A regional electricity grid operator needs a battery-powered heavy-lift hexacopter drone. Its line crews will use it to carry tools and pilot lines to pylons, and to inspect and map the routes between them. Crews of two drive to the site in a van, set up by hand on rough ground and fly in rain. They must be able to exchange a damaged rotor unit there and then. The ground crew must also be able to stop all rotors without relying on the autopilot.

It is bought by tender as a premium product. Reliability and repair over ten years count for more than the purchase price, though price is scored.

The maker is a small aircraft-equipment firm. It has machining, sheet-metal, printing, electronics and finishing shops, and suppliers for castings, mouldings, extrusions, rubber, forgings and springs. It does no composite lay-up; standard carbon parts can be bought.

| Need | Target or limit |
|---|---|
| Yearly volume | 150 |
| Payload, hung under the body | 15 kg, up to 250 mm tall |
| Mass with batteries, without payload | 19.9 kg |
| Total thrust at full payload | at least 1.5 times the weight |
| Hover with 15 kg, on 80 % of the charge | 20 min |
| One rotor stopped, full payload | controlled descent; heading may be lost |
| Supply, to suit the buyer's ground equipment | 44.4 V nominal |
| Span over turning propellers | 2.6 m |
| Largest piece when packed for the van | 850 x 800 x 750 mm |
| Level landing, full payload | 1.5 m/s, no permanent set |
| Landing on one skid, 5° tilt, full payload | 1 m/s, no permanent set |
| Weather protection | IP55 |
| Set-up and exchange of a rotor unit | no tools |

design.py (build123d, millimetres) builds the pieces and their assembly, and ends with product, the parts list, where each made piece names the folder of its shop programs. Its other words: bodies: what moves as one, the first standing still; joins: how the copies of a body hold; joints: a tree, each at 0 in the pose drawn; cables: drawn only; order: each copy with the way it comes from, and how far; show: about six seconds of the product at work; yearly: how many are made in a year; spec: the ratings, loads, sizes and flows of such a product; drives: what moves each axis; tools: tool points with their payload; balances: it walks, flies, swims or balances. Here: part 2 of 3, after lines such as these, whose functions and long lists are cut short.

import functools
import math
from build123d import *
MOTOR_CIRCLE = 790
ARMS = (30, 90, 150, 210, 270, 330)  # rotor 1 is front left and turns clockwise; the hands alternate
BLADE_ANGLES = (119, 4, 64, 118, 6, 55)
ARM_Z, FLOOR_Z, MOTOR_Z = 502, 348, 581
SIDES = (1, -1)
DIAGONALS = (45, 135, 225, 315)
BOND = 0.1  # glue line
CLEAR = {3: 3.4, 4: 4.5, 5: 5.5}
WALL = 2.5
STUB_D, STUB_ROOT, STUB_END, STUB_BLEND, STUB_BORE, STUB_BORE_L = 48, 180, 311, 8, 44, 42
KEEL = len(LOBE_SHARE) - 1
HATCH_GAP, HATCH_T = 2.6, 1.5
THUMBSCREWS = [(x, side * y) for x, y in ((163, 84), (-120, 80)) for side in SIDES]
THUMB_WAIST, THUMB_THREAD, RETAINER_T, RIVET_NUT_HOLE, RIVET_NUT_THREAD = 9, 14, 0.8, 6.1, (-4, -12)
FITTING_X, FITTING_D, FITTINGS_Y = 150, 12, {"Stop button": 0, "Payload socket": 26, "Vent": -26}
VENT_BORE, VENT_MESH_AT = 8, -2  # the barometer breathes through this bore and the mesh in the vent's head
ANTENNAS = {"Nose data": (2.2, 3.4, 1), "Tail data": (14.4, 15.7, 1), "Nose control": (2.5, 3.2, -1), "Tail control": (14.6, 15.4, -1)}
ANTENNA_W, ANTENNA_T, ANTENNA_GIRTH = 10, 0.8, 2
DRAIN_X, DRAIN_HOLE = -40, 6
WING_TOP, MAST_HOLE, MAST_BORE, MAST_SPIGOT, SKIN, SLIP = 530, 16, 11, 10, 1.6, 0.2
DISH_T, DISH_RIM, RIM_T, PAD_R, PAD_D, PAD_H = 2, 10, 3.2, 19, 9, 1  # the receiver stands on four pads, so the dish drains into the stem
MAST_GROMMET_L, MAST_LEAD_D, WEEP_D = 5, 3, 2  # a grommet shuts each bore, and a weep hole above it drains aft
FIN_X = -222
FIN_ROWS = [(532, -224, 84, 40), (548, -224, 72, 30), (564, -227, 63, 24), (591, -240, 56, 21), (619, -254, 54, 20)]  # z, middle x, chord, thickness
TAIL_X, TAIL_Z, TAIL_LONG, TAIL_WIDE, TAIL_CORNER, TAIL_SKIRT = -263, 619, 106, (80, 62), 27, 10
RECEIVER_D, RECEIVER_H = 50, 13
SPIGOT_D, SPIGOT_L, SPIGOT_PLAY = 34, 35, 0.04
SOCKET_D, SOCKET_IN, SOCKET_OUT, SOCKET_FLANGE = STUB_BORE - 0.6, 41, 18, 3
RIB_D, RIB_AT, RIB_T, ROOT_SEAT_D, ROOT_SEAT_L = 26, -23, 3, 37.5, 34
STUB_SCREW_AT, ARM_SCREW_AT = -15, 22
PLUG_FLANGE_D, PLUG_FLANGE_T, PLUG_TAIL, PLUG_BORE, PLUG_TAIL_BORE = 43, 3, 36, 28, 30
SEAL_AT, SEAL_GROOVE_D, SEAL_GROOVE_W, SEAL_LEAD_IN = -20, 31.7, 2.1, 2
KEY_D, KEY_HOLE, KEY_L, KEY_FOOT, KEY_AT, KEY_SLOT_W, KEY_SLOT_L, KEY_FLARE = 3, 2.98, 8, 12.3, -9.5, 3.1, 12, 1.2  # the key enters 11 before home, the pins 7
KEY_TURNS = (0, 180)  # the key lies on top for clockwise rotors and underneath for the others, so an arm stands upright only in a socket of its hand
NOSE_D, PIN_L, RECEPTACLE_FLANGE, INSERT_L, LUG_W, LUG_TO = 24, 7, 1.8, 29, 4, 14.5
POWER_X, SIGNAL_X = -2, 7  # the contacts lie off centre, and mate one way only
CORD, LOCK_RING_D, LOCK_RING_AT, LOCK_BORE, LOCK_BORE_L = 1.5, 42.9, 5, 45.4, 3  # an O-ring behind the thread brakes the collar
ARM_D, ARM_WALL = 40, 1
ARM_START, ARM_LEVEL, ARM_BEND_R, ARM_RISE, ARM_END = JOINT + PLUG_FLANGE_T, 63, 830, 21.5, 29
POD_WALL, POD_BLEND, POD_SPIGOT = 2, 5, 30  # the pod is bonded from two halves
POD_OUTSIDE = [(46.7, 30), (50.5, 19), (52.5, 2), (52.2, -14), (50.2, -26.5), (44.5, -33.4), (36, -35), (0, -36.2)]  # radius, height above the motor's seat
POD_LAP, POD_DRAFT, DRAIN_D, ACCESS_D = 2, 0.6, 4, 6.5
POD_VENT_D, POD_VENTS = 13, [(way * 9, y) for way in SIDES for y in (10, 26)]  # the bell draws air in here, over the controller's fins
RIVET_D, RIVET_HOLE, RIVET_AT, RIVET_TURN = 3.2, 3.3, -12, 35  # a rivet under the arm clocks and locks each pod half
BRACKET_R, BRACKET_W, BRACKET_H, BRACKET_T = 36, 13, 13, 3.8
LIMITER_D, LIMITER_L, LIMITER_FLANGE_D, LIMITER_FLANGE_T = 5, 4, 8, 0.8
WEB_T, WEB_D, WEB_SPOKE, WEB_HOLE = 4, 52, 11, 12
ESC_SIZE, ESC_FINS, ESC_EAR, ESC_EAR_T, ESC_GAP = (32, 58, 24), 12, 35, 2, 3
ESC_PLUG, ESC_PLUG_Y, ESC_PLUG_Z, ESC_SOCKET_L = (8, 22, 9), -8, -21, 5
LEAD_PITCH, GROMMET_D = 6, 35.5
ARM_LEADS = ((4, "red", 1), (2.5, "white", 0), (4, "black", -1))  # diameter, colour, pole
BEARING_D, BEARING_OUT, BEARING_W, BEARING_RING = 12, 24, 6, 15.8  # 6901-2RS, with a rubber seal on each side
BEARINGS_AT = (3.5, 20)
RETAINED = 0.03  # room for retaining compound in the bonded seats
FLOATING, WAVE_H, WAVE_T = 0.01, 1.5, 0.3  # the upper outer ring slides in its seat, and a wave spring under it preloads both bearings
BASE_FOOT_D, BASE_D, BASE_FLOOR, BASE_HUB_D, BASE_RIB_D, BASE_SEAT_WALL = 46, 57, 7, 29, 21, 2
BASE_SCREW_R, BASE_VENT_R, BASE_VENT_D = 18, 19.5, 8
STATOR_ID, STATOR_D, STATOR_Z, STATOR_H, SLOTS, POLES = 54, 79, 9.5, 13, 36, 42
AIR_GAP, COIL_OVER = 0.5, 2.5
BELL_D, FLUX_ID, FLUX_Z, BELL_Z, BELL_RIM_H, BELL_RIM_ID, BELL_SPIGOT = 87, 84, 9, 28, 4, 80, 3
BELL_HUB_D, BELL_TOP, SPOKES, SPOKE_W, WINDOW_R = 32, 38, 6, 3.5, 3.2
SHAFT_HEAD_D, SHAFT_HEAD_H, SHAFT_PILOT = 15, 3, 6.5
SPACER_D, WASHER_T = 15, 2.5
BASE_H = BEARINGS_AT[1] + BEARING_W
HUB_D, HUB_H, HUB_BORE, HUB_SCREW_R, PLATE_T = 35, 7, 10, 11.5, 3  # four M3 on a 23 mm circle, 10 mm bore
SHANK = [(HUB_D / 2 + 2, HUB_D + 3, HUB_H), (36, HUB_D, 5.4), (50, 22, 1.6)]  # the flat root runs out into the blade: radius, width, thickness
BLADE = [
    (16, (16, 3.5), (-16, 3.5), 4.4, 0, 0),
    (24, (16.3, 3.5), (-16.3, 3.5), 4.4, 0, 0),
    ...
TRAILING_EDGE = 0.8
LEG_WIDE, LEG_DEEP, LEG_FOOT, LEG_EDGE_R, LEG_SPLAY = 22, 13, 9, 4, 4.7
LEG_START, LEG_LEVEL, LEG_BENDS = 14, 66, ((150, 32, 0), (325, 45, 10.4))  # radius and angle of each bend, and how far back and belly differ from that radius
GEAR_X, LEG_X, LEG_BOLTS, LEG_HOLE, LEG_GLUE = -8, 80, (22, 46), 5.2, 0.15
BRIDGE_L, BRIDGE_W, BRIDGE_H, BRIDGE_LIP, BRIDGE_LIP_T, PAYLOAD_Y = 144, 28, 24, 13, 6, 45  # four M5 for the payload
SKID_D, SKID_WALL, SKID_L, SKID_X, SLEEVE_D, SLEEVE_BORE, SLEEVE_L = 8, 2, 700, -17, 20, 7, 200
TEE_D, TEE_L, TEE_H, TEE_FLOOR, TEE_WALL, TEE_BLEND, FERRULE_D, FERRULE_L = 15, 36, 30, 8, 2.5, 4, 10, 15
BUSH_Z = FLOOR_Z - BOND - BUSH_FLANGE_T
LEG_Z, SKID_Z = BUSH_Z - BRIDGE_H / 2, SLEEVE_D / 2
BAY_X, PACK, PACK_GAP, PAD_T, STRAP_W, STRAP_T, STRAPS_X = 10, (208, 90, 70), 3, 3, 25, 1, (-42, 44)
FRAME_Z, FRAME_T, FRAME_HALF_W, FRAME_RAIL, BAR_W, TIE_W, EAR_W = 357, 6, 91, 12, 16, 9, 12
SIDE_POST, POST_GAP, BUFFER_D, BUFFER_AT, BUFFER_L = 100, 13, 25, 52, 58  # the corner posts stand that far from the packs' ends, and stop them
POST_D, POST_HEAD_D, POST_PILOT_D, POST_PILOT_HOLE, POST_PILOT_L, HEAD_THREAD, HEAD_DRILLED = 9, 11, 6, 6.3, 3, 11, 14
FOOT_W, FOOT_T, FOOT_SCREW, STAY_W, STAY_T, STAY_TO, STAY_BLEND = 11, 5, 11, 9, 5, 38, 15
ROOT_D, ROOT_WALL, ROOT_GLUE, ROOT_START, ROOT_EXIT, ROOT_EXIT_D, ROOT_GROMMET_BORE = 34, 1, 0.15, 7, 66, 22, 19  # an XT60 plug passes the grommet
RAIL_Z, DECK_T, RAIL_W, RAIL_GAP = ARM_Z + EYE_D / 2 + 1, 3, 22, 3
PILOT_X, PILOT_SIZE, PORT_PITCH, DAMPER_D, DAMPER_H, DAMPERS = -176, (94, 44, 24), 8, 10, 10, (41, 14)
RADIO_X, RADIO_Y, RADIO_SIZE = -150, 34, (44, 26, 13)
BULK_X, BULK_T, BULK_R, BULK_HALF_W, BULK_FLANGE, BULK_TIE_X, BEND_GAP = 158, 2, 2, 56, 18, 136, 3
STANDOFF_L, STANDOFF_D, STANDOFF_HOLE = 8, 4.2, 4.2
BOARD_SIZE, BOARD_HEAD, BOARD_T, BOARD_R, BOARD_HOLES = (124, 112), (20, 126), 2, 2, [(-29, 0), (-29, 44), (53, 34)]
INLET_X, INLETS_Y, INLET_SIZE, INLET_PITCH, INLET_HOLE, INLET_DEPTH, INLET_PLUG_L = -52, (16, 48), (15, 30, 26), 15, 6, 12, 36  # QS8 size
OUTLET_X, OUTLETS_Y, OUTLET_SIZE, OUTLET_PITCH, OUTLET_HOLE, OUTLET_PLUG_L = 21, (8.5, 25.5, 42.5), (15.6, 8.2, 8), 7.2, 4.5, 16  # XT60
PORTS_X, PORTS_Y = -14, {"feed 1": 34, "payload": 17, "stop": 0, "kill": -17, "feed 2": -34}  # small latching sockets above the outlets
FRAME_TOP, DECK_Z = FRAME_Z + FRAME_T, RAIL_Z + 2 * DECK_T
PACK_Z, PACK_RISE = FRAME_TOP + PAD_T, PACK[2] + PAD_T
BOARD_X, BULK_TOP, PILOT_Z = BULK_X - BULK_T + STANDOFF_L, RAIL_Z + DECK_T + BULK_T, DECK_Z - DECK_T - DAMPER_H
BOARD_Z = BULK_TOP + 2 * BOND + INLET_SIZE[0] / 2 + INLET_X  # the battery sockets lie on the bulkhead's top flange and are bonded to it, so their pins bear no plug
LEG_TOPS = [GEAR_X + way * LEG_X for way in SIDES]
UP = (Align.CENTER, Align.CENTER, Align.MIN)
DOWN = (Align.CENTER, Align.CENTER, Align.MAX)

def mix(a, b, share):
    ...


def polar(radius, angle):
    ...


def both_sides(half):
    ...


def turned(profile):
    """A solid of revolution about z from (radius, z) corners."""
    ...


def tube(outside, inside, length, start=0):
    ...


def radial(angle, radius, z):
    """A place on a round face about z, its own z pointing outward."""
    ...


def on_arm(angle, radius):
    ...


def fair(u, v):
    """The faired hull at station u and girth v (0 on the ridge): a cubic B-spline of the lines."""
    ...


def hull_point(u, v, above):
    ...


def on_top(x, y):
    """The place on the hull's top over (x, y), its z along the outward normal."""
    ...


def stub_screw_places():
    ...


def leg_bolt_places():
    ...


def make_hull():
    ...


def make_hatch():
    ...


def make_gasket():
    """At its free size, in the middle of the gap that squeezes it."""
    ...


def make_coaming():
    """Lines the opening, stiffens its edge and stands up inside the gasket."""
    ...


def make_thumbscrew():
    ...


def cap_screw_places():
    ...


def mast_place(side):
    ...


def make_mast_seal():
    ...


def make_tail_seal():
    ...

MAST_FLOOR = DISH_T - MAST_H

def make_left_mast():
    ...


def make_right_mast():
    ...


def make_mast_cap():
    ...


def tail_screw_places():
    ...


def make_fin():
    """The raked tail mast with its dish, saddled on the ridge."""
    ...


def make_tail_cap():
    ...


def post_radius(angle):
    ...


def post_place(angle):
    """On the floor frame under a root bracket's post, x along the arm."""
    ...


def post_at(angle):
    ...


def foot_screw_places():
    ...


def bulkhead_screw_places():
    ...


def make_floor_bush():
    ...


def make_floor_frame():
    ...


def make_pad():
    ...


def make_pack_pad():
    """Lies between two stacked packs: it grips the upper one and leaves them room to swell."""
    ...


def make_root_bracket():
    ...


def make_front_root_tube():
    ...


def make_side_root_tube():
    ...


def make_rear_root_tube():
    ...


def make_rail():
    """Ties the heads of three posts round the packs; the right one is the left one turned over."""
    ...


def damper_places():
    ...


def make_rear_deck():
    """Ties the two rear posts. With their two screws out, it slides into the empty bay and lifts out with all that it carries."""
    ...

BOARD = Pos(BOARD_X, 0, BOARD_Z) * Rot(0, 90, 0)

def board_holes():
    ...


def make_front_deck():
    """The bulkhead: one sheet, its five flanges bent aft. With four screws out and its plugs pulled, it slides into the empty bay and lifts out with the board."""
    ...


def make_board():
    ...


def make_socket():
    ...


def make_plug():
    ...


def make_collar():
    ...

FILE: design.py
# ================================================================ arm and pod
def arm_line(past=0):
    """Radius, height and slope of the arm's axis that far along from the tube's root."""
    arc = ARM_BEND_R * math.radians(ARM_RISE)
    slope = math.degrees(min(max(past - ARM_LEVEL, 0), arc) / ARM_BEND_R)
    (along, up), (more, higher) = polar(ARM_BEND_R, slope - 90), polar(max(past - ARM_LEVEL - arc, 0), slope)
    return ARM_START + min(past, ARM_LEVEL) + along + more, ARM_Z + ARM_BEND_R + up + higher, slope


ARM_LENGTH = ARM_LEVEL + ARM_BEND_R * math.radians(ARM_RISE) + ARM_END


def neck_place():
    """The arm's outer end as seen from the motor's seat, z along the arm."""
    radius, z, slope = arm_line(ARM_LENGTH)
    return Pos(radius - MOTOR_CIRCLE, 0, z - MOTOR_Z) * Rot(0, 90 - slope, 0)


def rivet_place(side):
    """On the arm's skin, as seen from the motor's seat."""
    return neck_place() * radial(side * RIVET_TURN, ARM_D / 2, RIVET_AT)


def arm_holes():
    """Place and diameter: four screws at the root, two rivets at the pod."""
    seat = Pos(MOTOR_CIRCLE - ARM_START, 0, MOTOR_Z - ARM_Z)
    screws = [(Rot(0, 90, 0) * radial(turn, ARM_D / 2, ARM_SCREW_AT - PLUG_FLANGE_T), CLEAR[3]) for turn in DIAGONALS]
    return screws + [(seat * rivet_place(side), RIVET_HOLE) for side in SIDES]


def make_arm():
    with BuildPart() as arm:
        with BuildLine(Plane.XZ) as path:
            level = Line((0, 0), (ARM_LEVEL, 0))
            bend = JernArc(level @ 1, level % 1, ARM_BEND_R, ARM_RISE)
            Line(bend @ 1, bend @ 1 + (bend % 1) * ARM_END)
        with BuildSketch(Plane.YZ):
            Circle(ARM_D / 2)
            Circle(ARM_D / 2 - ARM_WALL, mode=Mode.SUBTRACT)
        sweep(path=path.line)
        for place, d in arm_holes():
            with Locations(place):
                Cylinder(d / 2, 6, mode=Mode.SUBTRACT)
    return arm.part


def barrel_section(inset):
    """Half the pod's barrel, or of the room at that depth inside it."""
    *side, centre = [Vector(*point) for point in POD_OUTSIDE]
    ways = [side[1] - side[0], *[after - before for before, after in zip(side, side[2:])], centre - side[-1]]
    points = [point + way.normalized().rotate(Axis.Z, -90) * inset for point, way in zip(side, ways)]
    rim = (points[0].X, points[0].Y + 5) if inset else (points[0].X - 4, points[0].Y + 0.7)
    with BuildSketch(Plane.XZ) as section:
        with BuildLine():
            Spline(*points, tangents=(ways[0], ways[-1]))
            Polyline(points[-1], (0, centre.Y + inset), (0, rim[1]), rim, points[0])
        make_face()
    return section.sketch


def barrel(inset):
    with BuildPart() as body:
        revolve(barrel_section(inset), Axis.Z)
    return body.part


NECK_D = ARM_D - 2 * (ARM_WALL + BOND)
NECK_BORE = NECK_D - 2 * POD_WALL


def pod_room():
    """What the mould's core fills: barrel, neck and drain."""
    with BuildPart() as room:
        add(barrel(POD_WALL))
        with Locations(neck_place()):
            Cylinder(NECK_BORE / 2, 2 * POD_SPIGOT + 4)
        with Locations((0, 0, POD_OUTSIDE[-1][1])):
            Cylinder(DRAIN_D / 2, 3 * POD_WALL)
    return room.part


def pod_lap(play):
    """The lip of the left half that enters the right one."""
    section = barrel_section(POD_WALL / 2 - play) - barrel_section(POD_WALL + 4 * play)
    with BuildPart() as lap:
        extrude(section, amount=POD_LAP + play, dir=(0, -1, 0))
        with Locations((DRAIN_D - play, 0, POD_OUTSIDE[1][1] + play)):
            Box(60, 10, 60, align=(Align.MIN, Align.CENTER, Align.MAX), mode=Mode.INTERSECT)
    return lap.part


@functools.cache
def pod_side():
    """The half toward +y as moulded, with two channel brackets for the motor web."""
    place = polar(BRACKET_R, 45)[0]
    with BuildPart() as brackets:
        with BuildSketch(Plane.XZ.offset(BRACKET_W / 2 - place)):
            with Locations(*[(way * place, -WEB_T - BRACKET_W * math.tan(math.radians(POD_DRAFT))) for way in SIDES]):
                Rectangle(BRACKET_W, BRACKET_H, align=(Align.CENTER, Align.MAX))
                with Locations((0, -BRACKET_T)):
                    Rectangle(BRACKET_W - 2 * POD_WALL, BRACKET_H, align=(Align.CENTER, Align.MAX), mode=Mode.SUBTRACT)
        extrude(amount=-30, taper=-POD_DRAFT)
        add(barrel(POD_WALL / 2), mode=Mode.INTERSECT)
    outside, room = barrel(0), pod_room()
    with BuildPart() as pod:
        add(outside)
        with Locations(neck_place()):
            Cylinder(ARM_D / 2, 40, align=UP)
        fillet(pod.edges(Select.NEW), POD_BLEND)
        add(neck_place() * turned([(0, 0), (NECK_D / 2, 0), (NECK_D / 2, 1 - POD_SPIGOT), (NECK_BORE / 2 - 1, -0.5 - POD_SPIGOT), (0, -0.5 - POD_SPIGOT)]))
        add(room, mode=Mode.SUBTRACT)
        add(brackets.part)
        split(bisect_by=Plane.XZ, keep=Keep.BOTTOM)
    return pod.part


def pod_blank(side):
    return pod_side() + pod_lap(0) if side > 0 else mirror(pod_side(), Plane.XZ) - pod_lap(BOND)


def bracket_places(side):
    return [Pos(*polar(BRACKET_R, side * turn), -WEB_T) for turn in DIAGONALS[:2]]


def vent_places(side):
    return [Pos(x, side * y, POD_OUTSIDE[-1][1] - 1) * Rot(180, 0, 0) for x, y in POD_VENTS]


def pod_half(side):
    blank = pod_blank(side)
    with BuildPart() as half:
        add(blank)
        with Locations(*bracket_places(side)):
            Cylinder(LIMITER_D / 2, BRACKET_H, align=DOWN, mode=Mode.SUBTRACT)
            with Locations((0, 0, -2 * BRACKET_H)):
                Cylinder(ACCESS_D / 2, BRACKET_H, align=DOWN, mode=Mode.SUBTRACT)
        with Locations(*vent_places(side)):
            Cylinder(POD_VENT_D / 2, 4 * POD_WALL, align=DOWN, mode=Mode.SUBTRACT)
        with Locations(rivet_place(side)):
            Cylinder(RIVET_HOLE / 2, 6, align=DOWN, mode=Mode.SUBTRACT)
    return half.part


def make_left_pod_half():
    return pod_half(1)


def make_right_pod_half():
    return pod_half(-1)


def web_tapped():
    return [polar(BRACKET_R, turn) for turn in DIAGONALS] + [(0, side * ESC_EAR) for side in SIDES]


def make_web():
    with BuildPart() as web:
        with BuildSketch():
            Circle(WEB_D / 2)
            for turn, reach in ((45, BRACKET_R), (135, BRACKET_R), (90, ESC_EAR)):
                SlotCenterToCenter(2 * reach, WEB_SPOKE, rotation=turn)
            Circle(WEB_HOLE / 2, mode=Mode.SUBTRACT)
            with PolarLocations(BASE_VENT_R - 1.5, 4):
                Circle(BASE_VENT_D / 2, mode=Mode.SUBTRACT)
            with PolarLocations(BASE_SCREW_R, 4, 45):
                Circle(CLEAR[4] / 2, mode=Mode.SUBTRACT)
        extrude(amount=-WEB_T)
        with Locations(*web_tapped()):
            Hole(1.5)
    return web.part


# ================================================================ motor
def base_profile():
    """As turned, before the ring-shaped pocket is milled between hub and stator seat."""
    seat, bore, top = STATOR_ID / 2 - RETAINED, (BEARING_OUT + RETAINED) / 2, STATOR_Z + STATOR_H
    low, high, sliding = BEARINGS_AT[0] + BEARING_W, BEARINGS_AT[1] - WAVE_H, (BEARING_OUT + FLOATING) / 2
    return [
        (sliding + 0.4, BASE_H), (BASE_HUB_D / 2, BASE_H), (BASE_HUB_D / 2, top), (seat - 0.5, top), (seat, top - 0.5), (seat, STATOR_Z), (BASE_D / 2, STATOR_Z),
        (BASE_D / 2, BASE_FLOOR - 1), (BASE_FOOT_D / 2, 0), (bore + 0.4, 0), (bore, 0.4), (bore, low), (BASE_RIB_D / 2, low), (BASE_RIB_D / 2, high), (sliding, high), (sliding, BASE_H - 0.4),
    ]


def make_motor_base():
    with BuildPart() as base:
        add(turned(base_profile()))
        add(tube(STATOR_ID - 2 * BASE_SEAT_WALL, BASE_HUB_D, BASE_H, BASE_FLOOR), mode=Mode.SUBTRACT)
        with PolarLocations(BASE_SCREW_R, 4, 45):
            Hole(2)
        with PolarLocations(BASE_VENT_R, 4):
            Hole(BASE_VENT_D / 2)
    return base.part


def bell_profile():
    """As turned, before the underside is hollowed and the windows are milled."""
    rim, spigot, hub, bore, top = BELL_D / 2, FLUX_ID / 2 - RETAINED, BELL_HUB_D / 2, (BEARING_D + RETAINED) / 2, BELL_Z + BELL_RIM_H
    recess, low = SHAFT_HEAD_D / 2 + 0.2, BELL_Z - BELL_SPIGOT
    return [
        (recess, BELL_TOP), (hub, BELL_TOP), (hub, top + 3), (hub + 1, top + 2), (BELL_RIM_ID / 2 - 1, top), (rim - 0.8, top), (rim, top - 0.8), (rim, BELL_Z),
        (spigot, BELL_Z), (spigot, low + 0.4), (spigot - 0.4, low), (bore, low), (bore, BELL_TOP - SHAFT_HEAD_H - 0.4), (bore + 0.4, BELL_TOP - SHAFT_HEAD_H), (recess, BELL_TOP - SHAFT_HEAD_H),
    ]


def bell_windows():
    with BuildSketch() as windows:
        Circle(BELL_RIM_ID / 2 - 0.5)
        Circle(BELL_HUB_D / 2 + 1.5, mode=Mode.SUBTRACT)
        with PolarLocations(0, SPOKES // 2, 0, 180):
            Rectangle(BELL_D, SPOKE_W, mode=Mode.SUBTRACT)
        fillet(windows.vertices(), WINDOW_R)
    return windows.sketch


def make_bell():
    with BuildPart() as bell:
        add(turned(bell_profile()))
        add(tube(BELL_RIM_ID, SPACER_D, BELL_SPIGOT, BELL_Z - BELL_SPIGOT), mode=Mode.SUBTRACT)
        Cylinder(SPACER_D, BASE_H, align=UP, mode=Mode.SUBTRACT)
        extrude(bell_windows(), amount=BELL_TOP, dir=(0, 0, 1), mode=Mode.SUBTRACT)
        with PolarLocations(HUB_SCREW_R, 4, 45):
            Hole(1.5)
    return bell.part


def make_flux_ring():
    return tube(BELL_D, FLUX_ID, BELL_Z - FLUX_Z, FLUX_Z)


SHAFT_END, SHAFT_THREAD, SHAFT_DRILLED = BEARINGS_AT[0] + 0.6, 10, 13


def shaft_profile():
    shaft, head, pilot, neck, top = BEARING_D / 2, SHAFT_HEAD_D / 2, HUB_BORE / 2 - 0.03, BELL_TOP - 0.2, BELL_TOP + SHAFT_PILOT
    return [(0, top), (pilot - 0.6, top), (pilot, top - 0.6), (pilot, neck), (head, neck), (head, BELL_TOP - SHAFT_HEAD_H), (shaft, BELL_TOP - SHAFT_HEAD_H), (shaft, SHAFT_END + 0.5), (shaft - 0.5, SHAFT_END), (0, SHAFT_END)]


def make_shaft():
    with BuildPart() as shaft:
        add(turned(shaft_profile()))
        with Locations((0, 0, SHAFT_END)):
            Cylinder(2, SHAFT_THREAD, align=UP, mode=Mode.SUBTRACT)
            Cylinder(1.65, SHAFT_DRILLED, align=UP, mode=Mode.SUBTRACT)
    return shaft.part


def make_spacer():
    return tube(SPACER_D, BEARING_D + 0.1, BEARINGS_AT[1] - BEARINGS_AT[0] - BEARING_W)


def make_end_washer():
    return tube(SPACER_D, CLEAR[4], WASHER_T)


def make_wave_spring():
    wave = lambda radius: Edge.make_spline([(*polar(radius, 15 * k), (WAVE_H - WAVE_T + 0.1) * (1 - math.cos(k * math.pi / 4)) / 2) for k in range(24)], periodic=True)
    with BuildPart() as spring:
        add(Solid.extrude(Face.make_surface_from_curves(wave(BASE_RIB_D / 2 - 0.5), wave(BEARING_OUT / 2 - 0.2)), (0, 0, WAVE_T)))
    return spring.part


YOKE, TOOTH_W, TOOTH_TIP, COIL_W = 2.8, 2.3, 1.2, 4.8


def make_stator_core():
    with BuildPart() as core:
        with BuildSketch(Plane.XY.offset(STATOR_Z)):
            Circle(STATOR_D / 2)
            Circle(STATOR_D / 2 - TOOTH_TIP, mode=Mode.SUBTRACT)
            with PolarLocations(STATOR_D / 2, SLOTS, 180 / SLOTS):
                Rectangle(6, 1.6, mode=Mode.SUBTRACT)
            with PolarLocations(0, SLOTS // 2, 0, 180):
                Rectangle(STATOR_D - TOOTH_TIP, TOOTH_W)
            Circle(STATOR_ID / 2 + YOKE)
            Circle(STATOR_ID / 2, mode=Mode.SUBTRACT)
        extrude(amount=STATOR_H)
    return core.part


def make_winding():
    inner, outer = STATOR_ID / 2 + YOKE + 0.1, STATOR_D / 2 - TOOTH_TIP - 0.3
    with BuildPart() as coil:
        with BuildSketch(Plane.YZ.offset(inner)):
            with Locations((0, STATOR_Z + STATOR_H / 2)):
                Polygon(*both_sides([(COIL_W / 2, STATOR_H / 2 + 1.5), (1, STATOR_H / 2 + COIL_OVER), (-1, STATOR_H / 2 + COIL_OVER), (-COIL_W / 2, STATOR_H / 2 + 1.5)]), align=None)
                Rectangle(TOOTH_W, STATOR_H, mode=Mode.SUBTRACT)
        extrude(amount=outer - inner)
    with BuildPart() as winding:
        add(tube(2 * inner + 9, 2 * inner + 2, 2, STATOR_Z - COIL_OVER - 1))
        with PolarLocations(0, SLOTS):
            add(coil.part)
    return winding.part


def make_magnets():
    face = STATOR_D / 2 + AIR_GAP
    with BuildPart() as magnets:
        with BuildSketch(Plane.XY.offset(STATOR_Z)):
            Circle(FLUX_ID / 2 - RETAINED)
            Circle(face, mode=Mode.SUBTRACT)
            with PolarLocations(face, POLES):
                Rectangle(2.8, 1.1, mode=Mode.SUBTRACT)
        extrude(amount=STATOR_H)
    return magnets.part


# ================================================================ propeller
def blade_poles(row, way):
    """Bezier poles from leading to trailing edge: of the section's back (way 1), its face (-1) or its middle line (0)."""
    radius, lead, trail, thickness, camber, share = row
    along = (0, 0, mix(0.1, 0.25, share), mix(0.9, 0.6, share), 1)
    half = (0, mix(0.55, 0.5, share) * thickness, mix(0.55, 0.66, share) * thickness, mix(0.58, 0.3, share) * thickness, TRAILING_EDGE / 2)
    return [Vector(radius, mix(lead[0], trail[0], s), mix(lead[1], trail[1], s) + arch * camber + way * h) for s, h, arch in zip(along, half, (0, 0, 1.35, 1.35, 0))]


def blade_section(row):
    back, face = blade_poles(row, 1), blade_poles(row, -1)
    return Wire([Edge.make_bezier(*back), Edge.make_line(back[-1], face[-1]), Edge.make_bezier(*face[::-1])])


def blade(hand):
    """Hand 1 turns anticlockwise, -1 clockwise."""
    solid = Solid.make_loft([blade_section(row) for row in BLADE])
    return solid if hand > 0 else solid.mirror(Plane.XZ)


def propeller(hand):
    with BuildPart() as part:
        for x, wide, thick in [(-x, *size) for x, *size in reversed(SHANK)] + SHANK:
            with BuildSketch(Plane.YZ.offset(x)), Locations((0, HUB_H / 2)):
                RectangleRounded(wide, thick, 0.3 * thick)
        loft(ruled=True)
        with PolarLocations(0, 2):
            add(blade(hand))
        Hole(HUB_BORE / 2)
        with PolarLocations(HUB_SCREW_R, 4, 45):
            Hole(1.6)
    return part.part


def make_propeller_ccw():
    return propeller(1)


def make_propeller_cw():
    return propeller(-1)

def plate_profile():
    return [(HUB_BORE / 2, PLATE_T), (HUB_D / 2 - 1, PLATE_T), (HUB_D / 2, PLATE_T - 1), (HUB_D / 2, 0), (HUB_BORE / 2, 0)]


def make_propeller_plate():
    with BuildPart() as plate:
        add(turned(plate_profile()))
        with PolarLocations(HUB_SCREW_R, 8):
            Hole(1.6)
    return plate.part


# ================================================================ landing gear
def leg_line(edge=0):
    """In the leg's own plane, x outward from the keel and y up: its middle line (0), back (1) or belly (-1) to the end of the bends."""
    with BuildLine() as line:
        run = Line((LEG_START, edge * LEG_DEEP / 2), (LEG_START + LEG_LEVEL, edge * LEG_DEEP / 2))
        for radius, angle, taper in LEG_BENDS:
            run = JernArc(run @ 1, run % 1, radius + edge * taper, -angle)
    return line.line, run @ 1, run % 1


def leg_foot():
    """Where the middle line meets the skid's axis, and its heading there."""
    _, knee, heading = leg_line()
    drop = (LEG_Z - SKID_Z) / math.cos(math.radians(LEG_SPLAY))
    return knee + heading * ((-drop - knee.Y) / heading.Y), heading


def leg_outline():
    foot, heading = leg_foot()
    (back, back_end, _), (belly, belly_end, _) = leg_line(1), leg_line(-1)
    sole = [end + heading * ((foot - end).dot(heading) - TEE_FLOOR) for end in (back_end, belly_end)]
    with BuildSketch() as outline:
        with BuildLine():
            add([*back.edges(), *belly.edges()])
            Polyline(back_end, *sole, belly_end)
            Line((LEG_START, LEG_DEEP / 2), (LEG_START, -LEG_DEEP / 2))
        make_face()
    return outline.sketch


def make_leg():
    outline = leg_outline()
    with BuildPart() as leg:
        extrude(outline, amount=LEG_WIDE / 2, both=True)
        fillet([edge for edge in leg.edges() if edge.length > LEG_WIDE + 1], LEG_EDGE_R)
        with Locations(*[Pos(x, 0, 0) * Rot(90, 0, 0) for x in LEG_BOLTS]):
            Cylinder(LEG_HOLE / 2, 2 * LEG_DEEP, mode=Mode.SUBTRACT)
    return leg.part


def leg_place(way, side):
    """way: 1 the front arch, -1 the rear one."""
    down = Vector(0, 0, -1).rotate(Axis.Y, -way * LEG_SPLAY)
    return Plane((GEAR_X + way * LEG_X, 0, LEG_Z), x_dir=(0, side, 0), z_dir=Vector(0, side, 0).cross(-down)).location


def tee_place(way, side):
    foot, heading = leg_foot()
    place = Plane(leg_place(way, side))
    foot, up = place.from_local_coords(foot), place.from_local_coords(foot - heading) - place.from_local_coords(foot)
    return Plane(foot, x_dir=(way, 0, 0), z_dir=(0, up.Y, up.Z)).location


SKID_Y = leg_foot()[0].X


def make_tee():
    place = tee_place(1, 1).inverse() * leg_place(1, 1)
    foot, heading = leg_foot()
    socket = place * Plane(foot, x_dir=(0, 0, 1), z_dir=-heading).location
    with BuildPart() as tee:
        Cylinder(TEE_D / 2, TEE_L, rotation=(0, 90, 0))
        chamfer(tee.edges().filter_by(GeomType.CIRCLE), 1)
        for z, flare in ((0, 1), (TEE_D / 2 - 2, 0.9), (TEE_D / 2 + 0.5, 0.25), (TEE_D / 2 + TEE_BLEND, 0), (TEE_H, 0)):
            with BuildSketch(socket * Pos(0, 0, z)):
                RectangleRounded(LEG_WIDE + 2 * (TEE_WALL + flare * TEE_BLEND), LEG_FOOT + 2 * TEE_WALL, LEG_EDGE_R + TEE_WALL)
        loft(ruled=True)
        with BuildSketch(socket * Pos(0, 0, TEE_FLOOR)):
            RectangleRounded(LEG_WIDE + 2 * LEG_GLUE, LEG_FOOT + 2 * LEG_GLUE, LEG_EDGE_R)
        extrude(amount=TEE_H, mode=Mode.SUBTRACT)
        Cylinder(SKID_D / 2 + BOND, TEE_L, rotation=(0, 90, 0), mode=Mode.SUBTRACT)
    return tee.part


def bridge_section():
    """The extruded section about the leg's axis, its lip toward -x. The legs are bonded into its ends with epoxy."""
    with BuildSketch() as section:
        RectangleRounded(BRIDGE_W, BRIDGE_H, 1.5)
        with Locations((-BRIDGE_LIP / 2, (BRIDGE_LIP_T - BRIDGE_H) / 2)):
            RectangleRounded(BRIDGE_W + BRIDGE_LIP, BRIDGE_LIP_T, 1.5)
        RectangleRounded(LEG_WIDE + 2 * LEG_GLUE, LEG_DEEP + 2 * LEG_GLUE, LEG_EDGE_R, rotation=LEG_SPLAY, mode=Mode.SUBTRACT)
    return section.sketch


PAYLOAD_X = -(BRIDGE_W + BRIDGE_LIP) / 2


def make_bridge():
    with BuildPart() as bridge:
        with BuildSketch(Plane.XZ):
            add(bridge_section())
        extrude(amount=BRIDGE_L / 2, both=True)
        with Locations(*[(0, side * y) for side in SIDES for y in LEG_BOLTS]):
            Hole(CLEAR[4] / 2)
        with Locations(*[(PAYLOAD_X, side * PAYLOAD_Y) for side in SIDES]):
            Hole(2.5)
    return bridge.part


def make_skid():
    return tube(SKID_D, SKID_D - 2 * SKID_WALL, SKID_L, -SKID_L / 2)


def make_sleeve():
    return tube(SLEEVE_D, SLEEVE_BORE, SLEEVE_L, -SLEEVE_L / 2)


def make_ferrule():
    return tube(FERRULE_D, SKID_D + 2 * BOND, FERRULE_L, -FERRULE_L / 2)


# ================================================================ bought parts
def screw(d, length, head, height, crown):
    with BuildPart() as part:
        add(turned([(0, height), (crown / 2, height), (head / 2, height * (0.9 if crown > 0.8 * head else 0.3)), (head / 2, 0), (d / 2, 0), (d / 2, -length), (0, -length)]))
        with BuildSketch(Plane.XY.offset(height)):
            RegularPolygon(0.36 * d, 6)
        extrude(amount=-0.6 * height, mode=Mode.SUBTRACT)
    return part.part


def make_button_screw(d, length):
    return screw(d, length, 1.9 * d, 0.55 * d, d)


def make_cap_screw(d, length):
    return screw(d, length, 1.5 * d + 1, d, 1.5 * d + 0.5)


def make_tapping_screw():
    return screw(2.2, 6.5, 4.2, 1.8, 2.8)


def hexagon(flats, height, bore):
    with BuildPart() as part:
        with BuildSketch():
            RegularPolygon(flats / 2, 6, major_radius=False)
            Circle(bore / 2, mode=Mode.SUBTRACT)
        extrude(amount=height)
    return part.part


def make_standoff():
    """Self-clinching; the origin is on the sheet's far face."""
    return tube(STANDOFF_D, 3, STANDOFF_L)


def make_rivet_nut():
    """Its head stops the hatch through the retaining washer, and its end is closed."""
    top, (start, end) = HATCH_GAP - RETAINER_T - BOND, RIVET_NUT_THREAD
    return turned([(2.2, top), (4.5, top), (4.5, BOND), (3, BOND), (3, end - 1), (0, end - 1), (0, end), (2, end), (2, start), (2.2, start)])


def make_blind_rivet():
    grip = ARM_WALL + BOND + POD_WALL + 0.2
    return turned([(0, 1), (2, 0.9), (RIVET_D, 0.2), (RIVET_D, 0), (RIVET_D / 2, 0), (RIVET_D / 2, -grip), (2.1, -grip - 0.8), (RIVET_D / 2, -grip - 3), (0, -grip - 3)])


def make_limiter():
    """The origin is on the end that bears on the motor web."""
    bore, body, flange = 1.6, LIMITER_D / 2 + 0.045, LIMITER_FLANGE_D / 2
    return turned([(bore, 0), (body, 0), (body, -LIMITER_L), (flange, -LIMITER_L), (flange, -LIMITER_L - LIMITER_FLANGE_T), (bore, -LIMITER_L - LIMITER_FLANGE_T)])


def make_drain_valve():
    return turned([(0, WALL), (DRAIN_HOLE / 2 + 0.1, WALL), (DRAIN_HOLE / 2 + 0.1, 0), (6, 0), (6, -1), (2, -4), (0, -4)])


def make_buffer():
    with BuildPart() as buffer:
        add(tube(BUFFER_D, POST_D, BUFFER_L))
        Box(BUFFER_D, POST_D - 1, BUFFER_L, align=(Align.MIN, Align.CENTER, Align.MIN), mode=Mode.SUBTRACT)
    return buffer.part


def make_belly_fitting(head, height):
    """A panel part: its head under the floor, its thread through it."""
    return turned([(0, 11), (FITTING_D / 2, 11), (FITTING_D / 2, 0), (head / 2, 0), (head / 2, -0.6 * height), (0.4 * head, -height), (0, -height)])


def make_vent():
    with BuildPart() as vent:
        add(make_belly_fitting(17, 6))
        with Locations((0, 0, VENT_MESH_AT)):
            Cylinder(VENT_BORE / 2, 20, align=UP, mode=Mode.SUBTRACT)
    return vent.part


def antenna_point(name, share, across=0, depth=0):
    """On a dipole that lies along the inner skin."""
    start, end, side = ANTENNAS[name]
    u, v = mix(start, end, share), KEEL - side * ANTENNA_GIRTH
    return hull_point(u, v + across * 0.01 / (fair(u, v + 0.01) - fair(u, v)).length, -WALL - BOND - depth)


def make_antenna(name):
    with BuildPart() as strip:
        for share in (k / 4 for k in range(5)):
            left, right, inner = [antenna_point(name, share, *place) for place in ((-ANTENNA_W / 2, 0), (ANTENNA_W / 2, 0), (-ANTENNA_W / 2, 1))]
            with BuildSketch(Plane(left, x_dir=right - left, z_dir=(right - left).cross(inner - left))):
                Rectangle(ANTENNA_W, ANTENNA_T, align=Align.MIN)
        loft()
    return strip.part


def make_mast_grommet():
    """Slit to its hole, so it goes round a lead that has its plugs. The origin is on its top."""
    return tube(MAST_BORE + 1.2, 0.9 * MAST_LEAD_D, MAST_GROMMET_L, -MAST_GROMMET_L)


def make_o_ring(bore):
    with BuildPart() as ring:
        Torus((bore + CORD) / 2, CORD / 2)
    return ring.part


def contacts(power, signal):
    with BuildSketch() as pattern:
        with Locations((POWER_X, 0)), GridLocations(1, 2 * LEAD_PITCH, 1, 2):
            Circle(power / 2)
        with Locations((SIGNAL_X, 0)), GridLocations(3, 3, 2, 3):
            Circle(signal / 2)
    return pattern.sketch


RECEPTACLE_BACK, RECEPTACLE_NOSE = -10, SOCKET_OUT - SPIGOT_L - RIB_AT - RIB_T + PIN_L
INSERT_BACK = PIN_L + 7


def make_receptacle():
    """The origin is on its flange's face that lies on the socket's rib; a lug clocks it in the rib's keyway."""
    body, nose = RIB_D / 2 - BOND, NOSE_D / 2 - 0.2
    with BuildPart() as receptacle:
        add(turned([
            (0, RECEPTACLE_NOSE), (nose - 0.8, RECEPTACLE_NOSE), (nose, RECEPTACLE_NOSE - 0.8), (nose, RECEPTACLE_FLANGE), (16.5, RECEPTACLE_FLANGE),
            (16.5, 0), (body, 0), (body, RECEPTACLE_BACK), (0, RECEPTACLE_BACK),
        ]))
        Box(LUG_TO - 0.2, LUG_W - BOND, RIB_T, align=(Align.MIN, Align.CENTER, Align.MAX))
        extrude(Pos(0, 0, RECEPTACLE_NOSE) * contacts(4, 1), amount=PIN_L + 1, dir=(0, 0, -1), mode=Mode.SUBTRACT)
    return receptacle.part


def make_arm_connector():
    """The origin is on its flange's face that lies on the spigot's end. The pins stand inside a shroud, and the key's foot clocks the potting sleeve."""
    body, floor = PLUG_BORE / 2 - BOND, PIN_L + 0.2
    with BuildPart() as connector:
        add(turned([(0, INSERT_BACK), (body - 1.5, INSERT_BACK), (body - 1.5, INSERT_L), (body, INSERT_L), (body, 0), (15.5, 0), (15.5, -1), (NOSE_D / 2, -1), (NOSE_D / 2, floor), (0, floor)]))
        extrude(Pos(0, 0, floor) * contacts(4, 1), amount=floor, dir=(0, 0, -1))
        with Locations((0, 0, SPIGOT_L + KEY_AT - KEY_D)):
            Box(PLUG_BORE, KEY_SLOT_W, INSERT_L, align=(Align.MAX, Align.CENTER, Align.MIN), mode=Mode.SUBTRACT)
    return connector.part


def make_grommet():
    """Slit from its rim to each hole, so it goes round the finished harness; the neck presses the slits shut."""
    with BuildPart() as grommet:
        Cylinder(GROMMET_D / 2, 5, align=UP)
        for d, _, pole in ARM_LEADS:
            with Locations((0, pole * LEAD_PITCH)):
                Hole(0.45 * d)
    return grommet.part


def make_root_grommet():
    """Lines the root tube's cable hole; the origin is on the tube's axis."""
    with BuildPart() as grommet:
        with Locations(radial(0, 0, 0)):
            add(tube(ROOT_EXIT_D + 3, ROOT_GROMMET_BORE, ROOT_D))
        add(tube(ROOT_D + 3, ROOT_D - 4, 2 * ROOT_D, -ROOT_D), mode=Mode.INTERSECT)
        add(Pos(0, 0, -ROOT_EXIT) * make_side_root_tube(), mode=Mode.SUBTRACT)
    return grommet.part


def make_controller():
    """Its two ears lie against the web; the case hangs below them."""
    with BuildPart() as controller:
        with Locations((0, 0, -ESC_GAP)):
            Box(*ESC_SIZE, align=DOWN)
        fillet(controller.edges().filter_by(Axis.Z), 3)
        with Locations((0, 0, -ESC_GAP - ESC_SIZE[2])), GridLocations(5, 1, 6, 1):
            Box(3, ESC_SIZE[1], ESC_FINS, align=UP, mode=Mode.SUBTRACT)
        with Locations((ESC_SIZE[0] / 2, ESC_PLUG_Y, ESC_PLUG_Z + WEB_T)):
            Box(ESC_SOCKET_L, *ESC_PLUG[1:], align=(Align.MIN, Align.CENTER, Align.CENTER))
            Box(ESC_SOCKET_L, ESC_PLUG[1] - 2, ESC_PLUG[2] - 2, align=(Align.MIN, Align.CENTER, Align.CENTER), mode=Mode.SUBTRACT)
        with GridLocations(1, ESC_SIZE[1] - 6, 1, 2):
            Box(14, 6, ESC_GAP, align=DOWN)
        with GridLocations(1, 2 * ESC_EAR - 2, 1, 2):
            Box(14, 12, ESC_EAR_T, align=DOWN)
        with GridLocations(1, 2 * ESC_EAR, 1, 2):
            Hole(CLEAR[3] / 2)
    return controller.part


def make_controller_plug():
    """The origin is in the middle of the socket's mouth."""
    with BuildPart() as plug:
        Box(*ESC_PLUG, align=(Align.MIN, Align.CENTER, Align.CENTER))
        Box(ESC_SOCKET_L, ESC_PLUG[1] - 1.96, ESC_PLUG[2] - 1.96, align=(Align.MAX, Align.CENTER, Align.CENTER))
    return plug.part


def make_case(size, corner):
    with BuildPart() as case:
        Box(*size, align=UP)
        fillet(case.edges().filter_by(Axis.Z), corner)
    return case.part


def make_pack():
    with BuildPart() as pack:
        Box(*PACK, align=UP)
        fillet(pack.edges(), 5)
    return pack.part


def make_strap():
    """Round the left stack of packs and the floor frame's side rail."""
    inner, outer, top = PACK_GAP / 2, PACK_GAP / 2 + PACK[1], PACK_Z + PACK_RISE + PACK[2]
    with BuildSketch() as inside:
        Polygon((outer, FRAME_Z), (outer, top), (inner, top), (inner, PACK_Z), (FRAME_HALF_W - FRAME_RAIL, FRAME_Z), align=None)
    with BuildPart() as strap:
        with BuildSketch(Plane.YZ):
            add(inside.sketch)
            offset(amount=STRAP_T)
            add(inside.sketch, mode=Mode.SUBTRACT)
        extrude(amount=STRAP_W / 2, both=True)
    return strap.part


def make_autopilot():
    with BuildPart() as pilot:
        add(make_case((*PILOT_SIZE[:2], 3), 4))
        Box(PILOT_SIZE[0] - 24, PILOT_SIZE[1], 14, align=UP)
        Box(38, 38, PILOT_SIZE[2], align=UP)
        with Locations(*[(x - PILOT_X, y) for x, y in damper_places()]):
            Hole(CLEAR[3] / 2)
    return pilot.part


def make_damper():
    return turned([(0, -5), (1.5, -5), (1.5, 0), (DAMPER_D / 2, 0), (DAMPER_D / 2, 2), (DAMPER_D / 2 - 1, DAMPER_H / 2), (DAMPER_D / 2, DAMPER_H - 2), (DAMPER_D / 2, DAMPER_H), (1.5, DAMPER_H), (1.5, DAMPER_H - 4), (0, DAMPER_H - 4)])


def make_receiver():
    return turned([(0, 0), (RECEIVER_D / 2, 0), (RECEIVER_D / 2, RECEIVER_H - 4), (RECEIVER_D / 2 - 4, RECEIVER_H), (0, RECEIVER_H)])


def inlet_mouth(tight):
    high, wide, _ = INLET_SIZE
    with BuildSketch() as mouth:
        Rectangle(high - 3 + 2 * tight, wide - 3 + 2 * tight)
        chamfer(mouth.vertices().group_by(Axis.Y)[0], 3)
    return mouth.sketch


def make_battery_socket():
    """It stands on the board; two chamfered corners key it."""
    with BuildPart() as socket:
        Box(*INLET_SIZE, align=UP)
        extrude(Pos(0, 0, INLET_SIZE[2]) * inlet_mouth(0), amount=INLET_DEPTH, dir=(0, 0, -1), mode=Mode.SUBTRACT)
    return socket.part


def make_battery_plug():
    """The origin is in the socket's mouth. Its ribbed grip stands out over the packs, free above and below."""
    high, wide, _ = INLET_SIZE
    with BuildPart() as plug:
        Box(high, wide, INLET_PLUG_L, align=UP)
        with Locations(*[(side * high / 2, 0, INLET_PLUG_L - 4 * k) for side in SIDES for k in range(1, 6)]):
            Box(2, wide, 2, mode=Mode.SUBTRACT)
        extrude(inlet_mouth(0.02), amount=INLET_DEPTH, dir=(0, 0, -1))
    return plug.part


def make_outlet():
    long, wide, high = OUTLET_SIZE
    with BuildPart() as outlet:
        Box(long, wide, high, align=UP)
        Box(long - 2, wide - 2, high + 7.5, align=UP)
    return outlet.part


def make_outlet_plug():
    long, wide, _ = OUTLET_SIZE
    with BuildPart() as plug:
        Box(long, wide, OUTLET_PLUG_L, align=UP)
        Box(long - 2.04, wide - 2.04, 7.5, align=UP, mode=Mode.SUBTRACT)
    return plug.part


# ================================================================ places
SEATS = [Rot(0, 0, angle) * Pos(MOTOR_CIRCLE, 0, MOTOR_Z) for angle in ARMS]
ROTORS = [Pos(seat.position) * Rot(0, 0, turn) for seat, turn in zip(SEATS, BLADE_ANGLES)]
KEYING = [KEY_TURNS[k % 2] for k in range(len(ARMS))]
SOCKETS = [on_arm(angle, STUB_END) * Rot(0, 0, turn) for angle, turn in zip(ARMS, KEYING)]
PLUGS = [socket * Pos(0, 0, SOCKET_OUT) for socket in SOCKETS]
RECEPTACLES = [socket * Pos(0, 0, RIB_AT + RIB_T) for socket in SOCKETS]
INSERTS = [plug * Pos(0, 0, -SPIGOT_L) for plug in PLUGS]
FLANKS = [1 if angle < 180 else -1 for angle in ARMS]
ROWS = [ARMS.index(min(angle, 360 - angle)) for angle in ARMS]  # 0 front, 1 side, 2 rear
ROOTS = [on_arm(angle, post_radius(angle) + ROOT_START) * Rot(0, 0, -90 * side) for angle, side in zip(ARMS, FLANKS)]
CORNER_ARMS = [angle for angle in ARMS if angle % 90]
SIDE_ARMS = [angle for angle in ARMS if not angle % 90]
MASTS = [mast_place(side) for side in SIDES]
TAIL = Pos(TAIL_X, 0, TAIL_Z)
FLIP, LYING = Rot(180, 0, 0), Rot(0, 90, 0)
LEGS = [(way, side) for side in SIDES for way in SIDES]
PACK_Y = (PACK[1] + PACK_GAP) / 2
PACKS = [Pos(BAY_X, side * PACK_Y, PACK_Z + layer * PACK_RISE) for layer in (0, 1) for side in SIDES]
INLETS = [BOARD * Pos(INLET_X, side * y) * FLIP for y in INLETS_Y for side in SIDES]  # in the order of the packs
OUTLETS = [BOARD * Pos(OUTLET_X, side * OUTLETS_Y[-1 - row]) * FLIP for row, side in zip(ROWS, FLANKS)]  # in the order of the arms
MAST_GROMMETS = [*[place * Pos(0, 0, MAST_FLOOR) for place in MASTS], Pos(FIN_X, 0, FIN_ROWS[2][0])]
CONTROLLER_PLUG = Pos(ESC_SIZE[0] / 2 + ESC_SOCKET_L, ESC_PLUG_Y, ESC_PLUG_Z)

if __name__ == "__main__":
    m3x5, m3x6, m4x8, m4x10, m5x10, m5x12 = [make_button_screw(d, length) for d, length in ((3, 5), (3, 6), (4, 8), (4, 10), (5, 10), (5, 12))]
    pod_screw, propeller_screw, leg_bolt, tapping = make_cap_screw(3, 10), make_cap_screw(3, 16), make_button_screw(4, 40), make_tapping_screw()
    thumbscrew, retainer, rivet_nut, mast_cap, receiver = make_thumbscrew(), tube(8, 3.2, RETAINER_T), make_rivet_nut(), make_mast_cap(), make_receiver()
    bush, bracket, buffer, rail = make_floor_bush(), make_root_bracket(), make_buffer(), make_rail()
    front_root, side_root, rear_root = make_front_root_tube(), make_side_root_tube(), make_rear_root_tube()
    socket, plug, collar, arm, web = make_socket(), make_plug(), make_collar(), make_arm(), make_web()
    left_half, right_half, rivet, limiter = make_left_pod_half(), make_right_pod_half(), make_blind_rivet(), make_limiter()
    receptacle, connector, o_ring, key, grommet = make_receptacle(), make_arm_connector(), make_o_ring(31), turned([(0, 0), (KEY_D / 2, 0), (KEY_D / 2, KEY_L), (0, KEY_L)]), make_grommet()
    lock_ring, root_grommet, outlet, outlet_plug, pack_pad = make_o_ring(LOCK_RING_D), make_root_grommet(), make_outlet(), make_outlet_plug(), make_pack_pad()
    base, core, winding, magnets, flux_ring, bell = make_motor_base(), make_stator_core(), make_winding(), make_magnets(), make_flux_ring(), make_bell()
    shaft, spacer, washer, wave_spring, plate = make_shaft(), make_spacer(), make_end_washer(), make_wave_spring(), make_propeller_plate()
    controller, controller_plug = make_controller(), make_controller_plug()
    inner_ring, outer_ring = tube(BEARING_RING, BEARING_D, BEARING_W), tube(BEARING_OUT, BEARING_RING + 0.4, BEARING_W)
    clockwise, anticlockwise = make_propeller_cw(), make_propeller_ccw()
    leg, tee, bridge, skid, sleeve, ferrule = make_leg(), make_tee(), make_bridge(), make_skid(), make_sleeve(), make_ferrule()
    pack, strap, damper, standoff, inlet, battery_plug = make_pack(), make_strap(), make_damper(), make_standoff(), make_battery_socket(), make_battery_plug()
    radio, fitting_nut, mast_seal, mast_grommet = make_case(RADIO_SIZE, 2), hexagon(18, 6, FITTING_D), make_mast_seal(), make_mast_grommet()
    belly = {name: Pos(FITTING_X, y, FLOOR_Z - BOND) for name, y in FITTINGS_Y.items()}
    inside = Pos(0, 0, WALL + 2 * BOND)
    hatch_seats = [on_top(x, y) for x, y in THUMBSCREWS]
    assembly = Compound(children=[
        Location() * make_hull(),  # Hull-1
        Location() * make_coaming(),  # Coaming-1
        Location() * make_hatch(),  # Hatch-1
        Location() * make_gasket(),  # Gasket-1
        *[seat * rivet_nut for seat in hatch_seats],  # Rivet nut
        *[seat * Pos(0, 0, HATCH_GAP - RETAINER_T - BOND) * retainer for seat in hatch_seats],  # Retaining washer
        *[seat * Pos(0, 0, HATCH_GAP + HATCH_T + 0.05) * thumbscrew for seat in hatch_seats],  # Thumbscrew
        MASTS[0] * make_left_mast(),  # Left mast-1
        MASTS[1] * make_right_mast(),  # Right mast-1
        *[place * mast_cap for place in MASTS],  # Mast cap
        Location() * make_fin(),  # Tail fin-1
        TAIL * make_tail_cap(),  # Tail cap-1
        *[place * mast_seal for place in MASTS],  # Mast seal
        TAIL * make_tail_seal(),  # Tail seal-1
        *[place * mast_grommet for place in MAST_GROMMETS],  # Mast grommet
        *[place * Pos(0, 0, DISH_T + PAD_H) * receiver for place in (*MASTS, TAIL)],  # Satellite receiver
        *[place * spot * tapping for place in MASTS for spot in cap_screw_places()],  # Cap screw
        *[TAIL * spot * tapping for spot in tail_screw_places()],  # Cap screw
        Location() * make_antenna("Nose data"),  # Nose data antenna-1
        Location() * make_antenna("Tail data"),  # Tail data antenna-1
        Location() * make_antenna("Nose control"),  # Nose control antenna-1
        Location() * make_antenna("Tail control"),  # Tail control antenna-1
        belly["Stop button"] * make_belly_fitting(17, 5),  # Stop button-1
        belly["Payload socket"] * make_belly_fitting(18, 12),  # Payload socket-1
        belly["Vent"] * make_vent(),  # Vent-1
        Pos(DRAIN_X, 0, FLOOR_Z) * make_drain_valve(),  # Drain valve-1
        *[place * inside * fitting_nut for place in belly.values()],  # Fitting nut
        *[Pos(x, y, BUSH_Z) * bush for x, y in leg_bolt_places()],  # Floor bush
        Pos(0, 0, FRAME_TOP) * make_floor_frame(),  # Floor frame-1
        Pos(0, 0, FRAME_TOP) * make_pad(),  # Battery pad-1
        *[post_place(angle) * bracket for angle in ARMS],  # Root bracket
        *[Pos(x, y, FRAME_TOP + FOOT_T) * m4x10 for x, y in foot_screw_places()],  # Foot screw
        *[post_place(angle) * Pos(0, 0, BUFFER_AT) * buffer for angle in CORNER_ARMS],  # Pack buffer
        *[Pos(0, 0, RAIL_Z + DECK_T / 2) * Rot(90 - 90 * side, 0, 0) * rail for side in SIDES],  # Rail
        *[Pos(*post_at(angle), RAIL_Z + DECK_T) * m5x10 for angle in SIDE_ARMS],  # Rail screw
        Location() * make_front_deck(),  # Front deck-1
        *[Pos(x, y, FRAME_TOP + BULK_T) * m4x8 for x, y in bulkhead_screw_places()],  # Bulkhead screw
        Pos(0, 0, DECK_Z) * make_rear_deck(),  # Rear deck-1
        *[Pos(*post_at(angle), BULK_TOP if post_at(angle)[0] > 0 else DECK_Z) * m5x12 for angle in CORNER_ARMS],  # Deck screw
        *[place * front_root for place in ROOTS[0::5]],  # Front root tube
        *[place * side_root for place in ROOTS[1::3]],  # Side root tube
        *[place * rear_root for place in ROOTS[2:4]],  # Rear root tube
        *[place * Pos(0, 0, ROOT_EXIT) * root_grommet for place in ROOTS],  # Root grommet
        *[Pos(x, y, DECK_Z - DECK_T) * FLIP * damper for x, y in damper_places()],  # Damper
        Pos(PILOT_X, 0, PILOT_Z) * FLIP * make_autopilot(),  # Autopilot-1
        *[Pos(x, y, PILOT_Z - 3) * FLIP * m3x6 for x, y in damper_places()],  # Autopilot screw
        Pos(RADIO_X, RADIO_Y, DECK_Z) * radio,  # Data radio-1
        Pos(RADIO_X, -RADIO_Y, DECK_Z) * radio,  # Control receiver-1
        *[BOARD * Pos(x, y, -STANDOFF_L) * standoff for x, y in board_holes()],  # Standoff
        BOARD * make_board(),  # Distribution board-1
        *[BOARD * Pos(x, y, BOARD_T) * m3x6 for x, y in board_holes()],  # Board screw
        *[place * inlet for place in INLETS],  # Battery socket
        *[place * Pos(0, 0, INLET_SIZE[2]) * battery_plug for place in INLETS],  # Battery plug
        *[place * outlet for place in OUTLETS],  # Arm outlet
        *[place * Pos(0, 0, OUTLET_SIZE[2]) * outlet_plug for place in OUTLETS],  # Outlet plug
        *[place * pack for place in PACKS],  # Battery
        *[place * Pos(0, 0, PACK[2]) * pack_pad for place in PACKS[:2]],  # Pack pad
        *[Pos(x, 0, 0) * Rot(0, 0, 90 - 90 * side) * strap for x in STRAPS_X for side in SIDES],  # Strap
        *[place * socket for place in SOCKETS],  # Socket
        *[place * receptacle for place in RECEPTACLES],  # Receptacle
        *[place * Pos(0, 0, LOCK_RING_AT) * lock_ring for place in SOCKETS],  # Lock ring
        *[place * m3x6 for place in stub_screw_places()],  # Stub screw
        *[place * plug for place in PLUGS],  # Plug
        *[place * radial(180, KEY_FOOT, KEY_AT) * key for place in PLUGS],  # Key
        *[place * Pos(0, 0, SEAL_AT) * o_ring for place in PLUGS],  # O-ring
        *[place * connector for place in INSERTS],  # Arm connector
        *[place * Pos(0, 0, PLUG_FLANGE_T) * collar for place in PLUGS],  # Collar
        *[Rot(0, 0, angle) * Pos(ARM_START, 0, ARM_Z) * arm for angle in ARMS],  # Arm

        *[place * radial(turn, ARM_D / 2, ARM_SCREW_AT) * m3x5 for place in PLUGS for turn in DIAGONALS],  # Arm screw
        *[seat * left_half for seat in SEATS],  # Left pod half
        *[seat * right_half for seat in SEATS],  # Right pod half
        *[seat * rivet_place(side) * rivet for seat in SEATS for side in SIDES],  # Pod rivet
        *[seat * place * limiter for seat in SEATS for side in SIDES for place in bracket_places(side)],  # Limiter
        *[seat * neck_place() * Pos(0, 0, 1 - POD_SPIGOT) * grommet for seat in SEATS],  # Grommet
        *[seat * web for seat in SEATS],  # Motor web
        *[seat * Pos(*polar(BRACKET_R, turn), -WEB_T - LIMITER_L - LIMITER_FLANGE_T) * FLIP * pod_screw for seat in SEATS for turn in DIAGONALS],  # Pod screw
        *[seat * Pos(*polar(BASE_SCREW_R, turn), -WEB_T) * FLIP * m4x10 for seat in SEATS for turn in DIAGONALS],  # Motor screw
        *[seat * Pos(0, 0, -WEB_T) * controller for seat in SEATS],  # Speed controller
        *[seat * CONTROLLER_PLUG * controller_plug for seat in SEATS],  # Controller plug
        *[seat * Pos(0, side * ESC_EAR, -WEB_T - ESC_EAR_T) * FLIP * m3x6 for seat in SEATS for side in SIDES],  # Controller screw
        *[seat * base for seat in SEATS],  # Motor base
        *[seat * core for seat in SEATS],  # Stator core
        *[seat * winding for seat in SEATS],  # Stator winding
        *[seat * Pos(0, 0, z) * outer_ring for seat in SEATS for z in BEARINGS_AT],  # Bearing outer ring
        *[seat * Pos(0, 0, BEARINGS_AT[1] - WAVE_H) * wave_spring for seat in SEATS],  # Wave spring
        *[rotor * Pos(0, 0, z) * inner_ring for rotor in ROTORS for z in BEARINGS_AT],  # Bearing inner ring
        *[rotor * Pos(0, 0, BEARINGS_AT[0] + BEARING_W) * spacer for rotor in ROTORS],  # Bearing spacer
        *[rotor * shaft for rotor in ROTORS],  # Shaft
        *[rotor * Pos(0, 0, BEARINGS_AT[0] - WASHER_T) * washer for rotor in ROTORS],  # End washer
        *[rotor * Pos(0, 0, BEARINGS_AT[0] - WASHER_T) * FLIP * m4x10 for rotor in ROTORS],  # End screw
        *[rotor * bell for rotor in ROTORS],  # Bell
        *[rotor * flux_ring for rotor in ROTORS],  # Flux ring
        *[rotor * magnets for rotor in ROTORS],  # Magnet ring
        *[rotor * Pos(0, 0, BELL_TOP) * clockwise for rotor in ROTORS[0::2]],  # Propeller CW
        *[rotor * Pos(0, 0, BELL_TOP) * anticlockwise for rotor in ROTORS[1::2]],  # Propeller CCW
        *[rotor * Pos(0, 0, BELL_TOP + HUB_H) * plate for rotor in ROTORS],  # Propeller plate
        *[rotor * Pos(*polar(HUB_SCREW_R, turn), BELL_TOP + HUB_H + PLATE_T) * propeller_screw for rotor in ROTORS for turn in DIAGONALS],  # Propeller screw
        *[Pos(x, 0, LEG_Z) * Rot(0, 0, turn) * bridge for x, turn in zip(LEG_TOPS, (0, 180))],  # Leg bridge
        *[leg_place(*where) * leg for where in LEGS],  # Leg
        *[Pos(x, y, LEG_Z - BRIDGE_H / 2) * FLIP * leg_bolt for x, y in leg_bolt_places()],  # Leg bolt
        *[tee_place(*where) * tee for where in LEGS],  # Tee
        *[Pos(SKID_X, side * SKID_Y, SKID_Z) * LYING * skid for side in SIDES],  # Skid
        *[tee_place(*where) * Pos((TEE_L + FERRULE_L) / 2, 0, 0) * LYING * ferrule for where in LEGS],  # Ferrule
        *[Pos(SKID_X + (SKID_L - SLEEVE_L) / 2, side * SKID_Y, SKID_Z) * LYING * sleeve for side in SIDES],  # Front sleeve
        *[Pos(SKID_X - (SKID_L - SLEEVE_L) / 2, side * SKID_Y, SKID_Z) * LYING * sleeve for side in SIDES],  # Rear sleeve
    ])


# ================================================================ cables
def cable(d, colour, corners):
    """A lead along straight runs, bent to a little over three diameters at each corner."""
    corners = [Vector(corner) for corner in corners]
    ways = [(b - a).normalized() for a, b in zip(corners, corners[1:])]
    points = [(corners[0], ways[0])]
    for corner, before, after in zip(corners[1:], ways, ways[1:]):
        cut = max(3.2 * d * math.tan(math.radians(before.get_angle(after)) / 2), 1.5)
        points += [(corner - before * cut, before), (corner + after * cut, after)]
    points.append((corners[-1], ways[-1]))
    return {"d": d, "finish": f"{colour} rubber", "through": [["frame", [round(v, 2) for v in point], [round(v, 4) for v in way]] for point, way in points]}


def at(place, x, y, z):
    return (place * Pos(x, y, z)).position


def flank(side, *points):
    """Points given for the left side, on either side."""
    return [(x, side * y, z) for x, y, z in points]


def contact(pole):
    """A lead's place in the coupling, the same in the receptacle and in the pin insert: plus (1) lies on their +y."""
    return (POWER_X, pole * LEAD_PITCH) if pole else (SIGNAL_X, 0)


def pilot_port(side, number):
    """The last two points of a lead into one of the ports along the autopilot's side."""
    x = PILOT_X + PORT_PITCH * (3.5 - number)
    return flank(side, (x, PILOT_SIZE[1] / 2 + 34 - 2 * number, PILOT_Z - 9), (x, PILOT_SIZE[1] / 2, PILOT_Z - 9))


def to_pilot(side, number, y, z):
    """Aft along the packs, under the rear root tube and up into a port."""
    corner, port = pilot_port(side, number)
    return [*flank(side, (-118, y, z), (-166 - 2 * number, y - 20, z)), (*corner[:2], z), corner, port]


def board_port(name):
    """Out of a small socket, and down between two outlets."""
    y, z = PORTS_Y[name], BOARD_Z - PORTS_X
    return [(BOARD_X, y, z), (FITTING_X - 4, y, z)]


def from_board(name, side, low, y, z):
    """From a small socket forward through the bulkhead's lower window at the height low, round the front bracket's stay and aft along the packs."""
    port, bend = board_port(name)
    return [port, bend, (*bend[:2], low), (BOARD_X + 12, bend[1], low), *flank(side, (BOARD_X + 12, y - 30, low), (140, y, z), (110, y, z))]
